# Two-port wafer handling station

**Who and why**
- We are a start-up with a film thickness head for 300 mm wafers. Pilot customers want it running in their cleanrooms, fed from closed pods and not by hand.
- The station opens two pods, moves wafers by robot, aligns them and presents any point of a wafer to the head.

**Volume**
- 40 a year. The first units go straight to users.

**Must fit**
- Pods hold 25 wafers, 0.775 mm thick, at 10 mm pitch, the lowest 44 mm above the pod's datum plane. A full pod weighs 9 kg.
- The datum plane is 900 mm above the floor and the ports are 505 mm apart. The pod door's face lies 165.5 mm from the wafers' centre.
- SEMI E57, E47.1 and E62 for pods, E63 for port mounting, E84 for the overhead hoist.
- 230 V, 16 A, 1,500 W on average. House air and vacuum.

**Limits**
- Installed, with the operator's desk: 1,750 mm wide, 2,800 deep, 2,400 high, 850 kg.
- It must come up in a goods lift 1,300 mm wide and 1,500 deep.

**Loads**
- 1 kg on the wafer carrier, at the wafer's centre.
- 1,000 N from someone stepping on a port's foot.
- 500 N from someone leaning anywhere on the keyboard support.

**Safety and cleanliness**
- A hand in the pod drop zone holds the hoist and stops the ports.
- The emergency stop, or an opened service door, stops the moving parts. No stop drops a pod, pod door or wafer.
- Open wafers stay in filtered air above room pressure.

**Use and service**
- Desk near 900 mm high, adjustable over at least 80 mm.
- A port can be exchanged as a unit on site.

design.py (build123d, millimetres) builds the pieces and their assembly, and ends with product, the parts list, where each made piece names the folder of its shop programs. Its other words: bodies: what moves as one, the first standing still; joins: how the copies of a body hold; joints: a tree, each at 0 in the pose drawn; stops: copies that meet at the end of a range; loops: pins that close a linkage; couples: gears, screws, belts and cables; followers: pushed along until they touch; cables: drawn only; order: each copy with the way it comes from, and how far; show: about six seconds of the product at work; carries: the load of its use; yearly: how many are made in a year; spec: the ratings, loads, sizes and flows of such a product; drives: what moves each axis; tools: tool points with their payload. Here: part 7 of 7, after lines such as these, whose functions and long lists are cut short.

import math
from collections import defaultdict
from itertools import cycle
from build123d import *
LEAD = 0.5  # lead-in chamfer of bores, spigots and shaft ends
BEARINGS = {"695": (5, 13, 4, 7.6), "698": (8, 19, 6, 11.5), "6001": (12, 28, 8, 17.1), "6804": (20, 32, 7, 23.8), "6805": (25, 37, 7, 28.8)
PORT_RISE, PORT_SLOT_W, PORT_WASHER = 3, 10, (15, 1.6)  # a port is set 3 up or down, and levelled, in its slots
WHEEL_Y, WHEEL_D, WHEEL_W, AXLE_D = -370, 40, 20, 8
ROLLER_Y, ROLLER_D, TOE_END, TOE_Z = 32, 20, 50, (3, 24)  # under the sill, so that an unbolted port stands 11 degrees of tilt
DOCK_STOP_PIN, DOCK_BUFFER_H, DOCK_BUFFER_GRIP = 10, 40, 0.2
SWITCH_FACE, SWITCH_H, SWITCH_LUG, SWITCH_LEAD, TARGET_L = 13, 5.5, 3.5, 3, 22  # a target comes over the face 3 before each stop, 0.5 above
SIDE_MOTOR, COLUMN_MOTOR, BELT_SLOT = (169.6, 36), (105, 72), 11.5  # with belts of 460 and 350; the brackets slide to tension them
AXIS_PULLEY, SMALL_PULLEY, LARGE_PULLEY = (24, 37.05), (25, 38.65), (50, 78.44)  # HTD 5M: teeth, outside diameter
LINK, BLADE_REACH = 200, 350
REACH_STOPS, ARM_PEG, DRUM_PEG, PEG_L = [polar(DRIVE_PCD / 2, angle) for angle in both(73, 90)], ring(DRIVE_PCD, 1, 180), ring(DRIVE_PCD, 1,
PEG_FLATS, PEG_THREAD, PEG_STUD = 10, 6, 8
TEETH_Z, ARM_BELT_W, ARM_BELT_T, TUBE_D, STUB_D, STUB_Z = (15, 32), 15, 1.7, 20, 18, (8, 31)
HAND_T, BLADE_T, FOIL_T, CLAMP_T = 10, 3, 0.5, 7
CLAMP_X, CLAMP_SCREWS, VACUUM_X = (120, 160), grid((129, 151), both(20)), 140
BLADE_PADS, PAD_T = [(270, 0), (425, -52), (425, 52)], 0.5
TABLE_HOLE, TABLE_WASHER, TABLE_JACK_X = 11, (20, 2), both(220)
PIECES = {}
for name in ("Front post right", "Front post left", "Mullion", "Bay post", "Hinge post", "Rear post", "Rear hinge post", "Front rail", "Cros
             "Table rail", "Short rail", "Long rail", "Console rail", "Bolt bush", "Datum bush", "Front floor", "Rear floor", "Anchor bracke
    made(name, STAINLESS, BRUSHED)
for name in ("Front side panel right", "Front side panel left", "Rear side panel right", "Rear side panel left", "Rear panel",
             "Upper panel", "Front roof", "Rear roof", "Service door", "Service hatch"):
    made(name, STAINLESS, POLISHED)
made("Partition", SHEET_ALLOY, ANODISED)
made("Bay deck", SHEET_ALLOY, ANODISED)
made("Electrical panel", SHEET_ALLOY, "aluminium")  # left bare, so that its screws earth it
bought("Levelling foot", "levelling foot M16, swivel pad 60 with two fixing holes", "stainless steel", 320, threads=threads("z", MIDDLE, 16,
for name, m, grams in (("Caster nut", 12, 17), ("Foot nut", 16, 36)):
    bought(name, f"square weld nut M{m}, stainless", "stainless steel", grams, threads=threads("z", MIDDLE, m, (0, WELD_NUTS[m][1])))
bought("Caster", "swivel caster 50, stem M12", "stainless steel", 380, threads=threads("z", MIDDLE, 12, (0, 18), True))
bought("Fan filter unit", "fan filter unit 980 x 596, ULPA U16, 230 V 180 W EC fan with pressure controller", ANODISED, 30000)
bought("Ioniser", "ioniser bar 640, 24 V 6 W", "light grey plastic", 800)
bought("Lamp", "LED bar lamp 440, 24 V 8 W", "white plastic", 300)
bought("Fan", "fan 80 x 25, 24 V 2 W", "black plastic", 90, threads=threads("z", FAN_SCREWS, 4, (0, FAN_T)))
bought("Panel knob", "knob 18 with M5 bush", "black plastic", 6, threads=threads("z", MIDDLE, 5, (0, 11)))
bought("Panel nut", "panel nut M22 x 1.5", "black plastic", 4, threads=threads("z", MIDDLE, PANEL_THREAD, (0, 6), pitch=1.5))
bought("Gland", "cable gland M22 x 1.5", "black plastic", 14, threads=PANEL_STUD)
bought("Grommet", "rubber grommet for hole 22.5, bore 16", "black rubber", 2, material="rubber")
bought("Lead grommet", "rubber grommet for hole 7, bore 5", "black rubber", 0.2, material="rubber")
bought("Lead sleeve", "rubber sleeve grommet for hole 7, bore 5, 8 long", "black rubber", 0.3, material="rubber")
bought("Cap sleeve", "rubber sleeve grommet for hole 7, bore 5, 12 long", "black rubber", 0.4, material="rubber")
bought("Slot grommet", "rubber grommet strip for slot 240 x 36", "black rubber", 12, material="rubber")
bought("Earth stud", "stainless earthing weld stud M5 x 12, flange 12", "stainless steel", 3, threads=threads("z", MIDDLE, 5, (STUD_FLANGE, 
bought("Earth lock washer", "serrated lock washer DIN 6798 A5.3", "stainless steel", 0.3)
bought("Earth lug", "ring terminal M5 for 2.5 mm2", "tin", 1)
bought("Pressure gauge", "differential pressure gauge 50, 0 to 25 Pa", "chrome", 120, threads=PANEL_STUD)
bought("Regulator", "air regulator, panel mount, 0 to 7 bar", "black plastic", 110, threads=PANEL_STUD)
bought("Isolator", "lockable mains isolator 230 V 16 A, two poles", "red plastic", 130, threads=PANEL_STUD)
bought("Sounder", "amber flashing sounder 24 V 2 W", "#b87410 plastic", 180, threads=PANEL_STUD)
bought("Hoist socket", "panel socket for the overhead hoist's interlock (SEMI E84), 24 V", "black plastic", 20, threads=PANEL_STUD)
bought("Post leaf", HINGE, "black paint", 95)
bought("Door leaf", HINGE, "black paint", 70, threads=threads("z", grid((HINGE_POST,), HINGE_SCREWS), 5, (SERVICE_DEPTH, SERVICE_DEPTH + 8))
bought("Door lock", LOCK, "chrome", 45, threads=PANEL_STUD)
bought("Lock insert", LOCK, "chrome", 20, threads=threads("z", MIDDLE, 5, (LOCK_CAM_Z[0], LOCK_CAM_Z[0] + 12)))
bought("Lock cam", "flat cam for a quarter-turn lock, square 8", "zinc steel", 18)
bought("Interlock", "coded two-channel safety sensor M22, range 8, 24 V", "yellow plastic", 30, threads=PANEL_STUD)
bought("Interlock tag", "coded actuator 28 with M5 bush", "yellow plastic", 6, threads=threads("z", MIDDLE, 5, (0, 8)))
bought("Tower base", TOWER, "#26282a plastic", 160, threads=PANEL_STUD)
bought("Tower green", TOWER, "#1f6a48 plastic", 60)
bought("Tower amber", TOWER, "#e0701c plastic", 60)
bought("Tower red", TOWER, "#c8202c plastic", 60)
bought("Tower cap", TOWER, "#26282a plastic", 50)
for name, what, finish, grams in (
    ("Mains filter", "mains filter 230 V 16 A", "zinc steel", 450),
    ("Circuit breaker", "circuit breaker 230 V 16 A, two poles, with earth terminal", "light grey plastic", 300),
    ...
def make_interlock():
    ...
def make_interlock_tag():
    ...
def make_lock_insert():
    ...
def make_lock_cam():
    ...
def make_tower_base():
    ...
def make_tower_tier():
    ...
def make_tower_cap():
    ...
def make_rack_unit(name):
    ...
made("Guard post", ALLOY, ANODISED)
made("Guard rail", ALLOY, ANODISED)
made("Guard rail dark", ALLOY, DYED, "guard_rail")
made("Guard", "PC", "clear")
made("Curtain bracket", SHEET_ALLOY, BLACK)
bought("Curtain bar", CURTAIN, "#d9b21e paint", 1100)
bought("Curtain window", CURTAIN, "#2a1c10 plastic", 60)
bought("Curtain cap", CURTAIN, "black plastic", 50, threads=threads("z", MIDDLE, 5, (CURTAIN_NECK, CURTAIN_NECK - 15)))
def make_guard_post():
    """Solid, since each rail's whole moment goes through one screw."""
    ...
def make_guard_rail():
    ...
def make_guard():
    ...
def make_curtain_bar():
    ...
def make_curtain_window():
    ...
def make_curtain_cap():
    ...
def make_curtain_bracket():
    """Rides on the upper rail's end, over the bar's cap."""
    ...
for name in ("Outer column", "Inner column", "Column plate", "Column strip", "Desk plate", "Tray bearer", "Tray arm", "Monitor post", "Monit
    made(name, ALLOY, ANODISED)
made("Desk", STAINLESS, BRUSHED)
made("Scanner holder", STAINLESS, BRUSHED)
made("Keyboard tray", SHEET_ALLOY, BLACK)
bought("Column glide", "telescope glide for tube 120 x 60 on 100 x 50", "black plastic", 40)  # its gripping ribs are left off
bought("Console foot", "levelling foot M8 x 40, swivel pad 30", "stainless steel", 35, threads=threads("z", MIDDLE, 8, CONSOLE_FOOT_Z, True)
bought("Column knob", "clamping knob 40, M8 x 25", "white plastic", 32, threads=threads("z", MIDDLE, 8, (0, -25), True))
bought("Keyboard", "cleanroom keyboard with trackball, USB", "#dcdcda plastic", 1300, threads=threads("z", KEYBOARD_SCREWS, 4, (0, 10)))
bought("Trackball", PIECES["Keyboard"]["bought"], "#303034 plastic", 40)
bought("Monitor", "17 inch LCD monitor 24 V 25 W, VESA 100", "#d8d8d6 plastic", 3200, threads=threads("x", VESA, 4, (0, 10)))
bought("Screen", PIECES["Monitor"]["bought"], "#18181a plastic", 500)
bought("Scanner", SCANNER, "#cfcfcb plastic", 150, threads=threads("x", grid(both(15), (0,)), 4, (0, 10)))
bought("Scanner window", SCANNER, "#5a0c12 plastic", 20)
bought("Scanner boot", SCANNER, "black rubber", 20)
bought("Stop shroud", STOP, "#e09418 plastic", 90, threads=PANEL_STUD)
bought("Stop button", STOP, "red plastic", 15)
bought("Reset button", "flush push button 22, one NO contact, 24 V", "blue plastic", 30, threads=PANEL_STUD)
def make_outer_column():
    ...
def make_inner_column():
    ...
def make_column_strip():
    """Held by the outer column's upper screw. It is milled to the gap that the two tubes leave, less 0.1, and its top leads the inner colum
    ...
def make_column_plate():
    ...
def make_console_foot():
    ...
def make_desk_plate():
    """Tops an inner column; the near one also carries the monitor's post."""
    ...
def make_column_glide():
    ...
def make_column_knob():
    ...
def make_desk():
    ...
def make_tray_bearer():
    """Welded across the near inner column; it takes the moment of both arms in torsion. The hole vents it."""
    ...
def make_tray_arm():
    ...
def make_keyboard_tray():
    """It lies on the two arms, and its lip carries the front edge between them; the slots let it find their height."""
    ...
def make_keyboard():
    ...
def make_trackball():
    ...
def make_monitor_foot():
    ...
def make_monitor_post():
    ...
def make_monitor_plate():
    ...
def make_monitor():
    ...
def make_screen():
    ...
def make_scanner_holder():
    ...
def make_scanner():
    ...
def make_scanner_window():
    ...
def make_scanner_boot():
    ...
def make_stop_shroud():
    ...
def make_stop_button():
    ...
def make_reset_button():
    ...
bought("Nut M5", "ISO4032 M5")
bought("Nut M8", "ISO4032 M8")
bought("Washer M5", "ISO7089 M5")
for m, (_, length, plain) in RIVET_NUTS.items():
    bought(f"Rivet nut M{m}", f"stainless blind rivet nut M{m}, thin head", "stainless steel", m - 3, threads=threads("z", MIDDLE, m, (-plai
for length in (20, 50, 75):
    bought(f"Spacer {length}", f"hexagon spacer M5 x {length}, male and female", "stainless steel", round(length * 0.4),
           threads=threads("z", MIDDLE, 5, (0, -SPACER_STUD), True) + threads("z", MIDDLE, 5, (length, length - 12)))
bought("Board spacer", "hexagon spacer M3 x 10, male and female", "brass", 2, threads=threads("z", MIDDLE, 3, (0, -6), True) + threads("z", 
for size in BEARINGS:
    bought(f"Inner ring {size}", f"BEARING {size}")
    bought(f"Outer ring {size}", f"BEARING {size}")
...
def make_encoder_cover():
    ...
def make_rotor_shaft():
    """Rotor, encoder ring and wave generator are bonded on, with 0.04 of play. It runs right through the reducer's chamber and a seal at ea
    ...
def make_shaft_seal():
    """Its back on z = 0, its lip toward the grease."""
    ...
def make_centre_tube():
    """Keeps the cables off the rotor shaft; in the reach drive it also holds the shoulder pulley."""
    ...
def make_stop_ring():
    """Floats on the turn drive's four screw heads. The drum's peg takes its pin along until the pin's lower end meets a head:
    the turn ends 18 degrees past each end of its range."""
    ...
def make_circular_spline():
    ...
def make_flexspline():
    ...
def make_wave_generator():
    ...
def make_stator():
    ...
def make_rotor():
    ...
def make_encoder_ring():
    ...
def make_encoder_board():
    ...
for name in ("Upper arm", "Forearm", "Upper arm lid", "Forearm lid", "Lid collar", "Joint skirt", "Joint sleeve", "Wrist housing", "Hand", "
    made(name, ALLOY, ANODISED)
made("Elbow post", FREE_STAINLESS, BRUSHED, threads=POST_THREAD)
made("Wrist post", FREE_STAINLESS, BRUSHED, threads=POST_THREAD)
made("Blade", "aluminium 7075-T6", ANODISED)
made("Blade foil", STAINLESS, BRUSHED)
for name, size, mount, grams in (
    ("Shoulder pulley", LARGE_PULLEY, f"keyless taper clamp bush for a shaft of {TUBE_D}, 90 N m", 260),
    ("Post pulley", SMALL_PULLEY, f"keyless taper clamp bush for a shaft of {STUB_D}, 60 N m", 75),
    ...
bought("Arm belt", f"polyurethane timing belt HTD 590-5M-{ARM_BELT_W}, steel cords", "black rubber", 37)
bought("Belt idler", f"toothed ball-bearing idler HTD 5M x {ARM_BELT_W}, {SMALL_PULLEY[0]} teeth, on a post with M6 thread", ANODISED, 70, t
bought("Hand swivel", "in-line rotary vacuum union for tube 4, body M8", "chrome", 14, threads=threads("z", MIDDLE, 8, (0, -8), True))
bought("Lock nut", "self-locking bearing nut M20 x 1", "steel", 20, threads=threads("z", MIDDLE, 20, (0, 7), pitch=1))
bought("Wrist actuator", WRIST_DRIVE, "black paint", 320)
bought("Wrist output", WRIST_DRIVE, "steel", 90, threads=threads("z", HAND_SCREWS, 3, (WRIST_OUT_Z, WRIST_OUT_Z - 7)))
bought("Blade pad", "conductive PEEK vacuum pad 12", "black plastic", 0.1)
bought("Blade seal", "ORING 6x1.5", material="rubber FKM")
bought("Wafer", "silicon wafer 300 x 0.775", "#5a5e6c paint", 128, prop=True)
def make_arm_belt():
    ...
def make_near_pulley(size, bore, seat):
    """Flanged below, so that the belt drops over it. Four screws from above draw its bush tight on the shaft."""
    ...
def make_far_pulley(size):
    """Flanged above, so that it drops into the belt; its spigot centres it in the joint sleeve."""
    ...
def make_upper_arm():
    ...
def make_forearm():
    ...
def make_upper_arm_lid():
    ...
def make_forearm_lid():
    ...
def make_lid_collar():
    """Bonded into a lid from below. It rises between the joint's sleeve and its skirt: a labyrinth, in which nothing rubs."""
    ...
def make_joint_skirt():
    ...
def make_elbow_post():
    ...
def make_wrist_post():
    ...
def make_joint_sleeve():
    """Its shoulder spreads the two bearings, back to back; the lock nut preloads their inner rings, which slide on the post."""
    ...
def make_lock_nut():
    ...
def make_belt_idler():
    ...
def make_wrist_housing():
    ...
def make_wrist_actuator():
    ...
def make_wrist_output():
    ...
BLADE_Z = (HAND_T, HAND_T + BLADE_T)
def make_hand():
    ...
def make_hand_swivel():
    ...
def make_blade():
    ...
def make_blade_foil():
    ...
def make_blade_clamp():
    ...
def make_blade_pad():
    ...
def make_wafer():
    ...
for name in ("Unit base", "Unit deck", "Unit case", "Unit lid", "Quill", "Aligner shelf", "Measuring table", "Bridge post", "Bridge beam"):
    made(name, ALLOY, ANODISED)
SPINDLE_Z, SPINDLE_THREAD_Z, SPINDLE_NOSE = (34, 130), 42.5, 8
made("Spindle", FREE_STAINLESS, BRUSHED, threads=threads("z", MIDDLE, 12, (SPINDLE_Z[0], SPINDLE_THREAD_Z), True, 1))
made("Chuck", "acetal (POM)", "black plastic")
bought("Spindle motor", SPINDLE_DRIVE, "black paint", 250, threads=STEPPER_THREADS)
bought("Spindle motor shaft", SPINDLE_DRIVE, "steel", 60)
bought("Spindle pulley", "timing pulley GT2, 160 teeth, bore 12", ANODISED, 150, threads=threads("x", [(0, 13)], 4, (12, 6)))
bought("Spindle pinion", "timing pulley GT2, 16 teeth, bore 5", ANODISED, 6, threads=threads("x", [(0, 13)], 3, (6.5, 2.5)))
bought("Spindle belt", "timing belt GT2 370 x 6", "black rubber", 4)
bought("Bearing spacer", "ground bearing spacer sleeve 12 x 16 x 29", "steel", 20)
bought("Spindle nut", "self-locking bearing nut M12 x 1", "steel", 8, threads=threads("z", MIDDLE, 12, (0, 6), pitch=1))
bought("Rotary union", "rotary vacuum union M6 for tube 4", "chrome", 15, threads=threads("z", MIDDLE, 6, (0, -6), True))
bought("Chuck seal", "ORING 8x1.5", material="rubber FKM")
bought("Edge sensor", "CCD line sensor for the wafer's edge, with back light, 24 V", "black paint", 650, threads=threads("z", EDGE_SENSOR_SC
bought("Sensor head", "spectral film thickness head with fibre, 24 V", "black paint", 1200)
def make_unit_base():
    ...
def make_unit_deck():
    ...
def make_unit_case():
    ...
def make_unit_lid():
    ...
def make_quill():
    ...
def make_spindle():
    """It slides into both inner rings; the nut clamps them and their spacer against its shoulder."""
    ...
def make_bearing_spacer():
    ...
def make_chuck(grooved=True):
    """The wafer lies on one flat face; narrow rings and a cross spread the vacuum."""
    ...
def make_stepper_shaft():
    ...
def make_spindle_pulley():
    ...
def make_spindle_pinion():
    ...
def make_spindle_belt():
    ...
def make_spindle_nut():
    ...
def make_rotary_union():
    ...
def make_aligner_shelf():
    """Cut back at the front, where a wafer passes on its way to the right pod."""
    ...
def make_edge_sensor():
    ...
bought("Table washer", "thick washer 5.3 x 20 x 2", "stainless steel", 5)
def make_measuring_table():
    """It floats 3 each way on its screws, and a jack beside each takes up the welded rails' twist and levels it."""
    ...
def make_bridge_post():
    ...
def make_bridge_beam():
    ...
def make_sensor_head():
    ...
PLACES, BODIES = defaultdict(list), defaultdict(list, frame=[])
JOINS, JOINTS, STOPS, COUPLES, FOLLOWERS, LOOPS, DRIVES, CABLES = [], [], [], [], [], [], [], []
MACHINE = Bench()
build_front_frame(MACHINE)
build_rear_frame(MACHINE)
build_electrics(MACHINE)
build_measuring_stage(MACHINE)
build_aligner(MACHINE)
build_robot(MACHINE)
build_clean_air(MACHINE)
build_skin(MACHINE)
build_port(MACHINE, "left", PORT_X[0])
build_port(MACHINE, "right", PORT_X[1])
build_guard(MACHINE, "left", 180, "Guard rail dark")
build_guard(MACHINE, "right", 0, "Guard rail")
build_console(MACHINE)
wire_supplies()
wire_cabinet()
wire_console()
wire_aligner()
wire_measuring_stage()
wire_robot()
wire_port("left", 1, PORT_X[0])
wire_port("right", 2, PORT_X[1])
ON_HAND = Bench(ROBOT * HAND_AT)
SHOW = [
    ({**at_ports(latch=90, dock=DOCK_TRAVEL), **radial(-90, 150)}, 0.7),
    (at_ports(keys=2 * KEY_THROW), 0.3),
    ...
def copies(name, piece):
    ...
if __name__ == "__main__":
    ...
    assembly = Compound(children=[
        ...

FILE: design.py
        *copies("Lock insert", make_lock_insert()),  # Lock insert
        *copies("Lock cam", make_lock_cam()),  # Lock cam
        *copies("Interlock", make_interlock()),  # Interlock
        *copies("Interlock tag", make_interlock_tag()),  # Interlock tag
        *copies("Tower base", make_tower_base()),  # Tower base
        *copies("Tower green", make_tower_tier()),  # Tower green
        *copies("Tower amber", make_tower_tier()),  # Tower amber
        *copies("Tower red", make_tower_tier()),  # Tower red
        *copies("Tower cap", make_tower_cap()),  # Tower cap
        *copies("Mains filter", make_rack_unit("Mains filter")),  # Mains filter
        *copies("Circuit breaker", make_rack_unit("Circuit breaker")),  # Circuit breaker
        *copies("Contactor", make_rack_unit("Contactor")),  # Contactor
        *copies("Safety relay", make_rack_unit("Safety relay")),  # Safety relay
        *copies("Curtain relay", make_rack_unit("Curtain relay")),  # Curtain relay
        *copies("Port contactor", make_rack_unit("Port contactor")),  # Port contactor
        *copies("Motor contactor", make_rack_unit("Motor contactor")),  # Motor contactor
        *copies("Motor supply", make_rack_unit("Motor supply")),  # Motor supply
        *copies("Motor fuses", make_rack_unit("Motor fuses")),  # Motor fuses
        *copies("Logic fuses", make_rack_unit("Logic fuses")),  # Logic fuses
        *copies("Drive supply", make_rack_unit("Drive supply")),  # Drive supply
        *copies("Logic supply", make_rack_unit("Logic supply")),  # Logic supply
        *copies("Robot drives", make_rack_unit("Robot drives")),  # Robot drives
        *copies("Stage drives", make_rack_unit("Stage drives")),  # Stage drives
        *copies("Computer", make_rack_unit("Computer")),  # Computer
        *copies("Air panel", make_rack_unit("Air panel")),  # Air panel
        *copies("Guard post", make_guard_post()),  # Guard post
        *copies("Guard rail", make_guard_rail()),  # Guard rail
        *copies("Guard rail dark", make_guard_rail()),  # Guard rail dark
        *copies("Guard", make_guard()),  # Guard
        *copies("Curtain bracket", make_curtain_bracket()),  # Curtain bracket
        *copies("Curtain bar", make_curtain_bar()),  # Curtain bar
        *copies("Curtain window", make_curtain_window()),  # Curtain window
        *copies("Curtain cap", make_curtain_cap()),  # Curtain cap
        *copies("Outer column", make_outer_column()),  # Outer column
        *copies("Inner column", make_inner_column()),  # Inner column
        *copies("Column plate", make_column_plate()),  # Column plate
        *copies("Column strip", make_column_strip()),  # Column strip
        *copies("Desk plate", make_desk_plate()),  # Desk plate
        *copies("Monitor post", make_monitor_post()),  # Monitor post
        *copies("Monitor foot", make_monitor_foot()),  # Monitor foot
        *copies("Monitor plate", make_monitor_plate()),  # Monitor plate
        *copies("Desk", make_desk()),  # Desk
        *copies("Scanner holder", make_scanner_holder()),  # Scanner holder
        *copies("Keyboard tray", make_keyboard_tray()),  # Keyboard tray
        *copies("Tray bearer", make_tray_bearer()),  # Tray bearer
        *copies("Tray arm", make_tray_arm()),  # Tray arm
        *copies("Column glide", make_column_glide()),  # Column glide
        *copies("Column knob", make_column_knob()),  # Column knob
        *copies("Console foot", make_console_foot()),  # Console foot

        *copies("Keyboard", make_keyboard()),  # Keyboard
        *copies("Trackball", make_trackball()),  # Trackball
        *copies("Monitor", make_monitor()),  # Monitor
        *copies("Screen", make_screen()),  # Screen
        *copies("Scanner", make_scanner()),  # Scanner
        *copies("Scanner window", make_scanner_window()),  # Scanner window
        *copies("Scanner boot", make_scanner_boot()),  # Scanner boot
        *copies("Stop shroud", make_stop_shroud()),  # Stop shroud
        *copies("Stop button", make_stop_button()),  # Stop button
        *copies("Reset button", make_reset_button()),  # Reset button
        *copies("Nut M5", make_nut(5)),  # Nut M5
        *copies("Nut M8", make_nut(8)),  # Nut M8
        *copies("Washer M5", sleeve(5.3, 10, (0, 1))),  # Washer M5
        *copies("Rivet nut M5", make_rivet_nut(5)),  # Rivet nut M5
        *copies("Rivet nut M6", make_rivet_nut(6)),  # Rivet nut M6
        *copies("Rivet nut M8", make_rivet_nut(8)),  # Rivet nut M8
        *copies("Spacer 20", make_spacer(20)),  # Spacer 20
        *copies("Spacer 50", make_spacer(50)),  # Spacer 50
        *copies("Spacer 75", make_spacer(75)),  # Spacer 75
        *copies("Board spacer", make_board_spacer()),  # Board spacer
        *copies("Inner ring 695", make_inner_ring("695")),  # Inner ring 695
        *copies("Outer ring 695", make_outer_ring("695")),  # Outer ring 695
        *copies("Inner ring 698", make_inner_ring("698")),  # Inner ring 698
        *copies("Outer ring 698", make_outer_ring("698")),  # Outer ring 698
        *copies("Inner ring 6001", make_inner_ring("6001")),  # Inner ring 6001
        *copies("Outer ring 6001", make_outer_ring("6001")),  # Outer ring 6001
        *copies("Inner ring 6804", make_inner_ring("6804")),  # Inner ring 6804
        *copies("Outer ring 6804", make_outer_ring("6804")),  # Outer ring 6804
        *copies("Inner ring 6805", make_inner_ring("6805")),  # Inner ring 6805
        *copies("Outer ring 6805", make_outer_ring("6805")),  # Outer ring 6805
        *copies("Inner ring 7004", make_joint_inner_ring()),  # Inner ring 7004
        *copies("Outer ring 7004", make_joint_outer_ring()),  # Outer ring 7004
        *copies("Skin screw", make_screw("Flanged screw", 5, SKIN_SCREW_L)),  # Skin screw
        *copies("Rail", make_rail()),  # Rail
        *copies("Rail block", make_rail_block()),  # Rail block
        *copies("Ball screw", make_ball_screw()),  # Ball screw
        *copies("Ball nut", make_ball_nut()),  # Ball nut
        *copies("Fixed support", make_fixed_support()),  # Fixed support
        *copies("Free support", make_free_support()),  # Free support
        *copies("Screw buffer", make_screw_buffer()),  # Screw buffer
        *copies("Axis motor", make_servo(110)),  # Axis motor
        *copies("Axis motor shaft", make_servo_shaft()),  # Axis motor shaft
        *copies("Lift motor", make_servo(130)),  # Lift motor
        *copies("Lift motor shaft", make_servo_shaft()),  # Lift motor shaft
        *copies("Axis pulley", make_pulley(AXIS_PULLEY, AXIS_SHAFT, 25)),  # Axis pulley
        *copies("Axis belt", make_axis_belt(SIDE_MOTOR)),  # Axis belt
        *copies("Lift belt", make_axis_belt(COLUMN_MOTOR)),  # Lift belt
        *copies("Limit switch", make_limit_switch()),  # Limit switch
        *copies("Switch target", make_peg(TARGET_L)),  # Switch target
        *copies("Carriage", make_carriage()),  # Carriage
        *copies("Motor bracket", make_motor_bracket()),  # Motor bracket
        *copies("Lift motor bracket", make_lift_motor_bracket()),  # Lift motor bracket
        *copies("Port plate", make_port_plate()),  # Port plate
        *copies("Jack block", make_jack_block()),  # Jack block
        *copies("Port gasket", make_port_gasket()),  # Port gasket
        *copies("Port washer", sleeve(8.4, PORT_WASHER[0], (0, PORT_WASHER[1]))),  # Port washer
        *copies("Window frame", make_window_frame()),  # Window frame
        *copies("Upright right", make_upright_right()),  # Upright right
        *copies("Upright left", make_upright_left()),  # Upright left
        *copies("Stage gusset", make_stage_gusset()),  # Stage gusset
        *copies("Base cheek", make_base_cheek()),  # Base cheek
        *copies("Stage deck", make_stage_deck()),  # Stage deck
        *copies("Header cover", make_header_cover()),  # Header cover
        *copies("Lower cover", make_lower_cover()),  # Lower cover
        *copies("Stage skirt", make_stage_skirt()),  # Stage skirt
        *copies("Stage floor", make_stage_floor()),  # Stage floor
        *copies("Stage top", make_stage_top()),  # Stage top
        *copies("Runner right", make_runner_right()),  # Runner right
        *copies("Runner left", make_runner_left()),  # Runner left
        *copies("Apron", make_apron()),  # Apron
        *copies("Kick plate", make_kick_plate()),  # Kick plate
        *copies("Tread pad", make_tread_pad()),  # Tread pad
        *copies("Port board", make_port_board()),  # Port board
        *copies("Wheel", make_wheel(WHEEL_D)),  # Wheel
        *copies("Toe roller", make_wheel(ROLLER_D)),  # Toe roller
        *copies("Bumper", make_bumper()),  # Bumper
        *copies("Protrusion sensor", make_beam_unit()),  # Protrusion sensor
        *copies("Reflector", make_beam_unit()),  # Reflector
        *copies("Axle", make_dowel(8, 50)),  # Axle
        *copies("Load button", make_load_button()),  # Load button
        *copies("Valve block", make_valve_block()),  # Valve block
        *copies("Dock plate", make_dock_plate()),  # Dock plate
        *copies("Dock carriage", make_dock_carriage()),  # Dock carriage
        *copies("Dock motor bracket", make_dock_motor_bracket()),  # Dock motor bracket
        *copies("Pod pin", make_pod_pin()),  # Pod pin
        *copies("Pod latch", make_pod_latch()),  # Pod latch
        *copies("Dock rail", make_dock_rail()),  # Dock rail
        *copies("Dock block", make_rail_block()),  # Dock block
        *copies("Dock motor", make_stepper(8)),  # Dock motor
        *copies("Dock screw", make_dock_screw()),  # Dock screw
        *copies("Dock nut", make_dock_nut()),  # Dock nut
        *copies("Dock buffer", make_dock_buffer()),  # Dock buffer
        *copies("Seat switch", make_seat_switch()),  # Seat switch
        *copies("Latch actuator", make_latch_actuator()),  # Latch actuator
        *copies("Latch bracket", make_latch_bracket()),  # Latch bracket
        *copies("Latch shaft", make_latch_shaft()),  # Latch shaft
        *copies("Door plate", make_door_plate()),  # Door plate
        *copies("Door arm", make_door_arm()),  # Door arm
        *copies("Door bed", make_door_bed()),  # Door bed
        *copies("Door rail", make_door_rail()),  # Door rail
        *copies("Door block", make_rail_block()),  # Door block
        *copies("Key lever", make_key_lever()),  # Key lever
        *copies("Key housing", make_key_housing()),  # Key housing
        *copies("Door cover", make_door_cover()),  # Door cover
        *copies("Key bar", make_key_bar()),  # Key bar
        *copies("Door key", make_door_key()),  # Door key
        *copies("Door pin", make_door_pin()),  # Door pin
        *copies("Suction cup", make_suction_cup()),  # Suction cup
        *copies("Key pin", make_dowel(4, 16)),  # Key pin
        *copies("Push fitting", make_push_fitting()),  # Push fitting
        *copies("Door fitting", make_door_fitting()),  # Door fitting
        *copies("Mapper", make_mapper()),  # Mapper
        *copies("Retract cylinder", make_retract_cylinder()),  # Retract cylinder
        *copies("Retract rods", make_retract_rods()),  # Retract rods
        *copies("Key cylinder", make_key_cylinder()),  # Key cylinder
        *copies("Key table", make_key_table()),  # Key table
        *copies("Robot base", make_robot_base()),  # Robot base
        *copies("Robot spine", make_robot_spine()),  # Robot spine
        *copies("Column rib left", make_column_rib_left()),  # Column rib left
        *copies("Column rib right", make_column_rib_right()),  # Column rib right
        *copies("Column cap", make_column_cap()),  # Column cap
        *copies("Lift saddle", make_lift_saddle()),  # Lift saddle
        *copies("Lift tube", make_lift_tube()),  # Lift tube
        *copies("Drum foot", make_drum_foot()),  # Drum foot
        *copies("Drum tube", make_drum_tube()),  # Drum tube
        *copies("Drum head", make_drum_head()),  # Drum head
        *copies("Column cover", make_column_cover()),  # Column cover
        *copies("Loop guide", make_loop_guide()),  # Loop guide
        *copies("Robot socket", make_robot_socket()),  # Robot socket
        *copies("Robot plug", make_robot_plug()),  # Robot plug
        *copies("Encoder battery", make_encoder_battery()),  # Encoder battery
        *copies("Drive housing", make_drive_housing()),  # Drive housing
        *copies("Drive end cap", make_drive_end_cap()),  # Drive end cap
        *copies("Encoder cover", make_encoder_cover()),  # Encoder cover
        *copies("Rotor shaft", make_rotor_shaft()),  # Rotor shaft
        *copies("Shaft seal", make_shaft_seal()),  # Shaft seal
        *copies("Centre tube", make_centre_tube()),  # Centre tube
        *copies("Circular spline", make_circular_spline()),  # Circular spline
        *copies("Flexspline", make_flexspline()),  # Flexspline
        *copies("Wave generator", make_wave_generator()),  # Wave generator
        *copies("Stator", make_stator()),  # Stator
        *copies("Rotor", make_rotor()),  # Rotor
        *copies("Encoder ring", make_encoder_ring()),  # Encoder ring
        *copies("Encoder board", make_encoder_board()),  # Encoder board
        *copies("Wave spring", make_wave_spring()),  # Wave spring
        *copies("Stop ring", make_stop_ring()),  # Stop ring
        *copies("Stop peg", make_peg(PEG_L, PEG_THREAD, PEG_FLATS, PEG_STUD)),  # Stop peg
        *copies("Diamond pin", make_diamond_pin()),  # Diamond pin
        *copies("Upper arm", make_upper_arm()),  # Upper arm
        *copies("Forearm", make_forearm()),  # Forearm
        *copies("Upper arm lid", make_upper_arm_lid()),  # Upper arm lid
        *copies("Forearm lid", make_forearm_lid()),  # Forearm lid
        *copies("Joint sleeve", make_joint_sleeve()),  # Joint sleeve
        *copies("Lid collar", make_lid_collar()),  # Lid collar
        *copies("Joint skirt", make_joint_skirt()),  # Joint skirt
        *copies("Wrist housing", make_wrist_housing()),  # Wrist housing
        *copies("Hand", make_hand()),  # Hand
        *copies("Blade clamp", make_blade_clamp()),  # Blade clamp
        *copies("Elbow post", make_elbow_post()),  # Elbow post
        *copies("Wrist post", make_wrist_post()),  # Wrist post
        *copies("Blade", make_blade()),  # Blade
        *copies("Blade foil", make_blade_foil()),  # Blade foil
        *copies("Arm belt", make_arm_belt()),  # Arm belt
        *copies("Shoulder pulley", make_near_pulley(LARGE_PULLEY, TUBE_D, BEARINGS["6804"][2])),  # Shoulder pulley
        *copies("Post pulley", make_near_pulley(SMALL_PULLEY, STUB_D, STUB_Z[0])),  # Post pulley
        *copies("Elbow pulley", make_far_pulley(SMALL_PULLEY)),  # Elbow pulley
        *copies("Wrist pulley", make_far_pulley(LARGE_PULLEY)),  # Wrist pulley
        *copies("Hand swivel", make_hand_swivel()),  # Hand swivel
        *copies("Belt idler", make_belt_idler()),  # Belt idler
        *copies("Lock nut", make_lock_nut()),  # Lock nut
        *copies("Wrist actuator", make_wrist_actuator()),  # Wrist actuator
        *copies("Wrist output", make_wrist_output()),  # Wrist output
        *copies("Blade pad", make_blade_pad()),  # Blade pad
        *copies("Blade seal", make_o_ring(6)),  # Blade seal
        *copies("Wafer", make_wafer()),  # Wafer
        *copies("Unit base", make_unit_base()),  # Unit base
        *copies("Unit deck", make_unit_deck()),  # Unit deck
        *copies("Unit case", make_unit_case()),  # Unit case
        *copies("Unit lid", make_unit_lid()),  # Unit lid
        *copies("Quill", make_quill()),  # Quill
        *copies("Aligner shelf", make_aligner_shelf()),  # Aligner shelf
        *copies("Measuring table", make_measuring_table()),  # Measuring table
        *copies("Table washer", sleeve(5.3, TABLE_WASHER[0], (0, TABLE_WASHER[1]))),  # Table washer
        *copies("Bridge post", make_bridge_post()),  # Bridge post
        *copies("Bridge beam", make_bridge_beam()),  # Bridge beam
        *copies("Spindle", make_spindle()),  # Spindle
        *copies("Chuck", make_chuck()),  # Chuck
        *copies("Spindle motor", make_stepper(5)),  # Spindle motor
        *copies("Spindle motor shaft", make_stepper_shaft()),  # Spindle motor shaft
        *copies("Spindle pulley", make_spindle_pulley()),  # Spindle pulley
        *copies("Spindle pinion", make_spindle_pinion()),  # Spindle pinion
        *copies("Spindle belt", make_spindle_belt()),  # Spindle belt
        *copies("Bearing spacer", make_bearing_spacer()),  # Bearing spacer
        *copies("Spindle nut", make_spindle_nut()),  # Spindle nut
        *copies("Rotary union", make_rotary_union()),  # Rotary union
        *copies("Chuck seal", make_o_ring(SPINDLE_NOSE)),  # Chuck seal
        *copies("Edge sensor", make_edge_sensor()),  # Edge sensor
        *copies("Sensor head", make_sensor_head()),  # Sensor head
        *copies("Dowel 3x10", make_dowel(3, 10)),  # Dowel 3x10
        *copies("Dowel 4x12", make_dowel(4, 12)),  # Dowel 4x12
        *copies("Dowel 5x16", make_dowel(5, 16)),  # Dowel 5x16
        *copies("Dowel 6x20", make_dowel(6, 20)),  # Dowel 6x20
        *copies("Dowel 8x24", make_dowel(8, 24)),  # Dowel 8x24
        *copies("Dowel 10x50", make_dowel(DOCK_STOP_PIN, 50)),  # Dowel 10x50
        *copies("Button screw M3x8", make_screw("Button screw", 3, 8)),  # Button screw M3x8
        *copies("Button screw M3x10", make_screw("Button screw", 3, 10)),  # Button screw M3x10
        *copies("Button screw M4x8", make_screw("Button screw", 4, 8)),  # Button screw M4x8
        *copies("Button screw M4x10", make_screw("Button screw", 4, 10)),  # Button screw M4x10
        *copies("Button screw M4x12", make_screw("Button screw", 4, 12)),  # Button screw M4x12
        *copies("Button screw M5x8", make_screw("Button screw", 5, 8)),  # Button screw M5x8
        *copies("Button screw M5x10", make_screw("Button screw", 5, 10)),  # Button screw M5x10
        *copies("Button screw M5x12", make_screw("Button screw", 5, 12)),  # Button screw M5x12
        *copies("Button screw M5x16", make_screw("Button screw", 5, 16)),  # Button screw M5x16
        *copies("Button screw M5x20", make_screw("Button screw", 5, 20)),  # Button screw M5x20
        *copies("Button screw M6x16", make_screw("Button screw", 6, 16)),  # Button screw M6x16
        *copies("Cap screw M2.5x8", make_screw("Cap screw", 2.5, 8)),  # Cap screw M2.5x8
        *copies("Cap screw M3x6", make_screw("Cap screw", 3, 6)),  # Cap screw M3x6
        *copies("Cap screw M3x8", make_screw("Cap screw", 3, 8)),  # Cap screw M3x8
        *copies("Cap screw M3x10", make_screw("Cap screw", 3, 10)),  # Cap screw M3x10
        *copies("Cap screw M3x12", make_screw("Cap screw", 3, 12)),  # Cap screw M3x12
        *copies("Cap screw M3x14", make_screw("Cap screw", 3, 14)),  # Cap screw M3x14
        *copies("Cap screw M3x18", make_screw("Cap screw", 3, 18)),  # Cap screw M3x18
        *copies("Cap screw M3x30", make_screw("Cap screw", 3, 30)),  # Cap screw M3x30
        *copies("Cap screw M4x8", make_screw("Cap screw", 4, 8)),  # Cap screw M4x8
        *copies("Cap screw M4x12", make_screw("Cap screw", 4, 12)),  # Cap screw M4x12
        *copies("Cap screw M4x16", make_screw("Cap screw", 4, 16)),  # Cap screw M4x16
        *copies("Cap screw M4x20", make_screw("Cap screw", 4, 20)),  # Cap screw M4x20
        *copies("Cap screw M4x45", make_screw("Cap screw", 4, 45)),  # Cap screw M4x45
        *copies("Cap screw M5x10", make_screw("Cap screw", 5, 10)),  # Cap screw M5x10
        *copies("Cap screw M5x12", make_screw("Cap screw", 5, 12)),  # Cap screw M5x12
        *copies("Cap screw M5x16", make_screw("Cap screw", 5, 16)),  # Cap screw M5x16
        *copies("Cap screw M5x18", make_screw("Cap screw", 5, 18)),  # Cap screw M5x18
        *copies("Cap screw M5x20", make_screw("Cap screw", 5, 20)),  # Cap screw M5x20
        *copies("Cap screw M5x22", make_screw("Cap screw", 5, 22)),  # Cap screw M5x22
        *copies("Cap screw M5x25", make_screw("Cap screw", 5, 25)),  # Cap screw M5x25
        *copies("Cap screw M5x30", make_screw("Cap screw", 5, 30)),  # Cap screw M5x30
        *copies("Cap screw M5x35", make_screw("Cap screw", 5, 35)),  # Cap screw M5x35
        *copies("Cap screw M5x45", make_screw("Cap screw", 5, 45)),  # Cap screw M5x45
        *copies("Cap screw M6x16", make_screw("Cap screw", 6, 16)),  # Cap screw M6x16
        *copies("Cap screw M6x18", make_screw("Cap screw", 6, 18)),  # Cap screw M6x18
        *copies("Cap screw M6x20", make_screw("Cap screw", 6, 20)),  # Cap screw M6x20
        *copies("Cap screw M6x25", make_screw("Cap screw", 6, 25)),  # Cap screw M6x25
        *copies("Cap screw M6x35", make_screw("Cap screw", 6, 35)),  # Cap screw M6x35
        *copies("Cap screw M6x45", make_screw("Cap screw", 6, 45)),  # Cap screw M6x45
        *copies("Cap screw M8x30", make_screw("Cap screw", 8, 30)),  # Cap screw M8x30
        *copies("Cap screw M8x40", make_screw("Cap screw", 8, 40)),  # Cap screw M8x40
        *copies("Cap screw M8x90", make_screw("Cap screw", 8, 90)),  # Cap screw M8x90
        *copies("Set screw M3x4", make_screw("Set screw", 3, 4)),  # Set screw M3x4
        *copies("Set screw M3x6", make_screw("Set screw", 3, 6)),  # Set screw M3x6
        *copies("Set screw M4x6", make_screw("Set screw", 4, 6)),  # Set screw M4x6
        *copies("Set screw M4x8", make_screw("Set screw", 4, 8)),  # Set screw M4x8
        *copies("Set screw M4x10", make_screw("Set screw", 4, 10)),  # Set screw M4x10
        *copies("Set screw M8x12", make_screw("Set screw", 8, 12)),  # Set screw M8x12
        *copies("Set screw M8x16", make_screw("Set screw", 8, 16)),  # Set screw M8x16
        *copies("Set screw M8x40", make_screw("Set screw", 8, 40)),  # Set screw M8x40
        *copies("Sunk screw M3x10", make_screw("Sunk screw", 3, 10)),  # Sunk screw M3x10
        *copies("Sunk screw M3x14", make_screw("Sunk screw", 3, 14)),  # Sunk screw M3x14
        *copies("Sunk screw M4x12", make_screw("Sunk screw", 4, 12)),  # Sunk screw M4x12
        *copies("Sunk screw M5x16", make_screw("Sunk screw", 5, 16)),  # Sunk screw M5x16
        *copies("Sunk screw M6x25", make_screw("Sunk screw", 6, 25)),  # Sunk screw M6x25
    ])

product = {
    "name": "Two-port wafer handling station",
    "yearly": 40,
    "pieces": PIECES,
    "bodies": dict(BODIES),
    "joins": JOINS,
    "joints": JOINTS,
    "stops": STOPS,
    "loops": LOOPS,
    "couples": COUPLES,
    "followers": FOLLOWERS,
    "drives": DRIVES,

    "tools": [{"on": "Blade-1", "at": ON_HAND.point(BLADE_REACH, 0, BLADE_Z[1]), "payload_kg": 1}],
    # Supply rails
    #   230 V 16 A   inlet gland, isolator, filter, breaker; earth from the breaker's terminal to studs on both floors, the rear panel and its hatch.
    #                Feeds the fan filter unit and the logic supply, and through the contactor the drive supply and the motor supply.
    #   48 V 20 A    drive supply to the robot drives.
    #   24 V 40 A    motor supply, motor contactor, then three fuses of 15 A: stage drives (13 A peak), and through the port contactor both ports (13.5 A peak each).
    #   24 V 20 A    logic supply, never switched: 10 A fuse for the computer and what it feeds (5 A); 2 A fuses for both relays and for the
    #                logic of robot drives, stage drives and both port boards. So a stop blinds no sensor and no encoder.
    #   5 V 0.5 A    on each port board, and in the robot drives for the encoders. With the mains off, the battery on the robot's base keeps the turn counts.
    # Stop circuit   the stop button and the three door interlocks go to the safety relay. Its instant contacts make the robot drives brake on a ramp
    #                and its delayed contacts remove their torque 0.5 s later, when the
    #                lift's brake closes. Turn, reach and wrist lie level and then stand by their gears' friction, their windings shorted.
    #                The instant contacts also drop the motor contactor, behind the motor supply's capacitors: within 0.05 s door lifts, docks, slide and
    #                spindles are dead, and the brakes of door lifts and slide, fed by that rail, close (stop 0: a door runs on about 10 mm).
    #                As the second channel they take the stage drives' torque and the curtain relay's enable, which drops the port contactor.
    #                It restarts only by the reset button on the desk, once the mirror contacts of the contactors have closed.
    # Light curtain  both bars go to the curtain relay, which resets itself. While the field is broken it holds the overhead hoist (hoist socket) and drops
    #                the port contactor; robot and measuring bay work on, and the ports still read their seat switches and load keys.
    # Valves         none moves when its coils go dead: latch and keys are detented, the retract valve shuts both its lines,
    #                and the ejector and the air panel's valves latch, so pod, pod door and wafer stay held.
    # Robot drives   one power and one signal cable to the plug on the robot's base. From its socket: lift motor with brake and encoder (7 mm, 13 A peak);
    #                turn and reach stators with their encoder boards (5 mm, 9 A peak, by the lift loop and the centre tubes); wrist actuator (4 mm, 2 A peak,
    #                through both links); two lift switches; the column's fan. Coils in the drum, the forearm and the wrist take up the joints' twist.
    # Stage drives   measuring slide motor, whose own drive works its brake and encoder (7 mm, 10 A peak), and its two switches;
    #                both spindle motors (4 mm, 1.5 A).
    # Port boards    door lift motor, likewise (6 mm, 10 A peak); dock motor (4 mm, 1.5 A), valves and vacuum switch, mapper, protrusion sensor, reed switches
    #                of latch, key and retract cylinders, lift and dock switches, seat switches and load key; motor 24 V by a 7 mm cable, logic 24 V by one of 5,
    #                RS-232 to the computer.
    # Computer       tower, sounder, ioniser, lamp, rear fan, air panel, edge sensor, sensor head, both relays' signal contacts, monitor,
    #                and through the monitor keyboard and scanner.
    # Air            inlet gland, regulator at 5 bar, air panel, valve blocks; from each block two hoses to latch, key and retract cylinder,
    #                and its ejector to the door cups. Vacuum: inlet gland, air panel, then the chucks and, by the hand's swivel, the blade.
    # Each cable has as many cores as its load needs and is drawn as one, without its plugs and ties; drag chains are left off
    "cables": CABLES,
    "order": MACHINE.steps,
    "show": [{"move": move, "seconds": seconds} for move, seconds in SHOW],
    "carries": [{"on": ["Dock plate-1"], "newtons": 90}, {"on": ["Dock plate-2"], "newtons": 90}, {"on": ["Apron-1"], "newtons": 1000}, {"on": ["Keyboard tray-1"], "newtons": 500}],
    "spec": {"grams": 720000, "volts": 230, "watts": 1500,
             "flows": [{"of": "air", "bar": -0.7, "in": ON_HAND.point(*BLADE_PADS[1], BLADE_Z[1] - LEAD), "out": ON_HAND.point(VACUUM_X, 0, BLADE_Z[1] + CLAMP_T), "bore": 1}]},
}
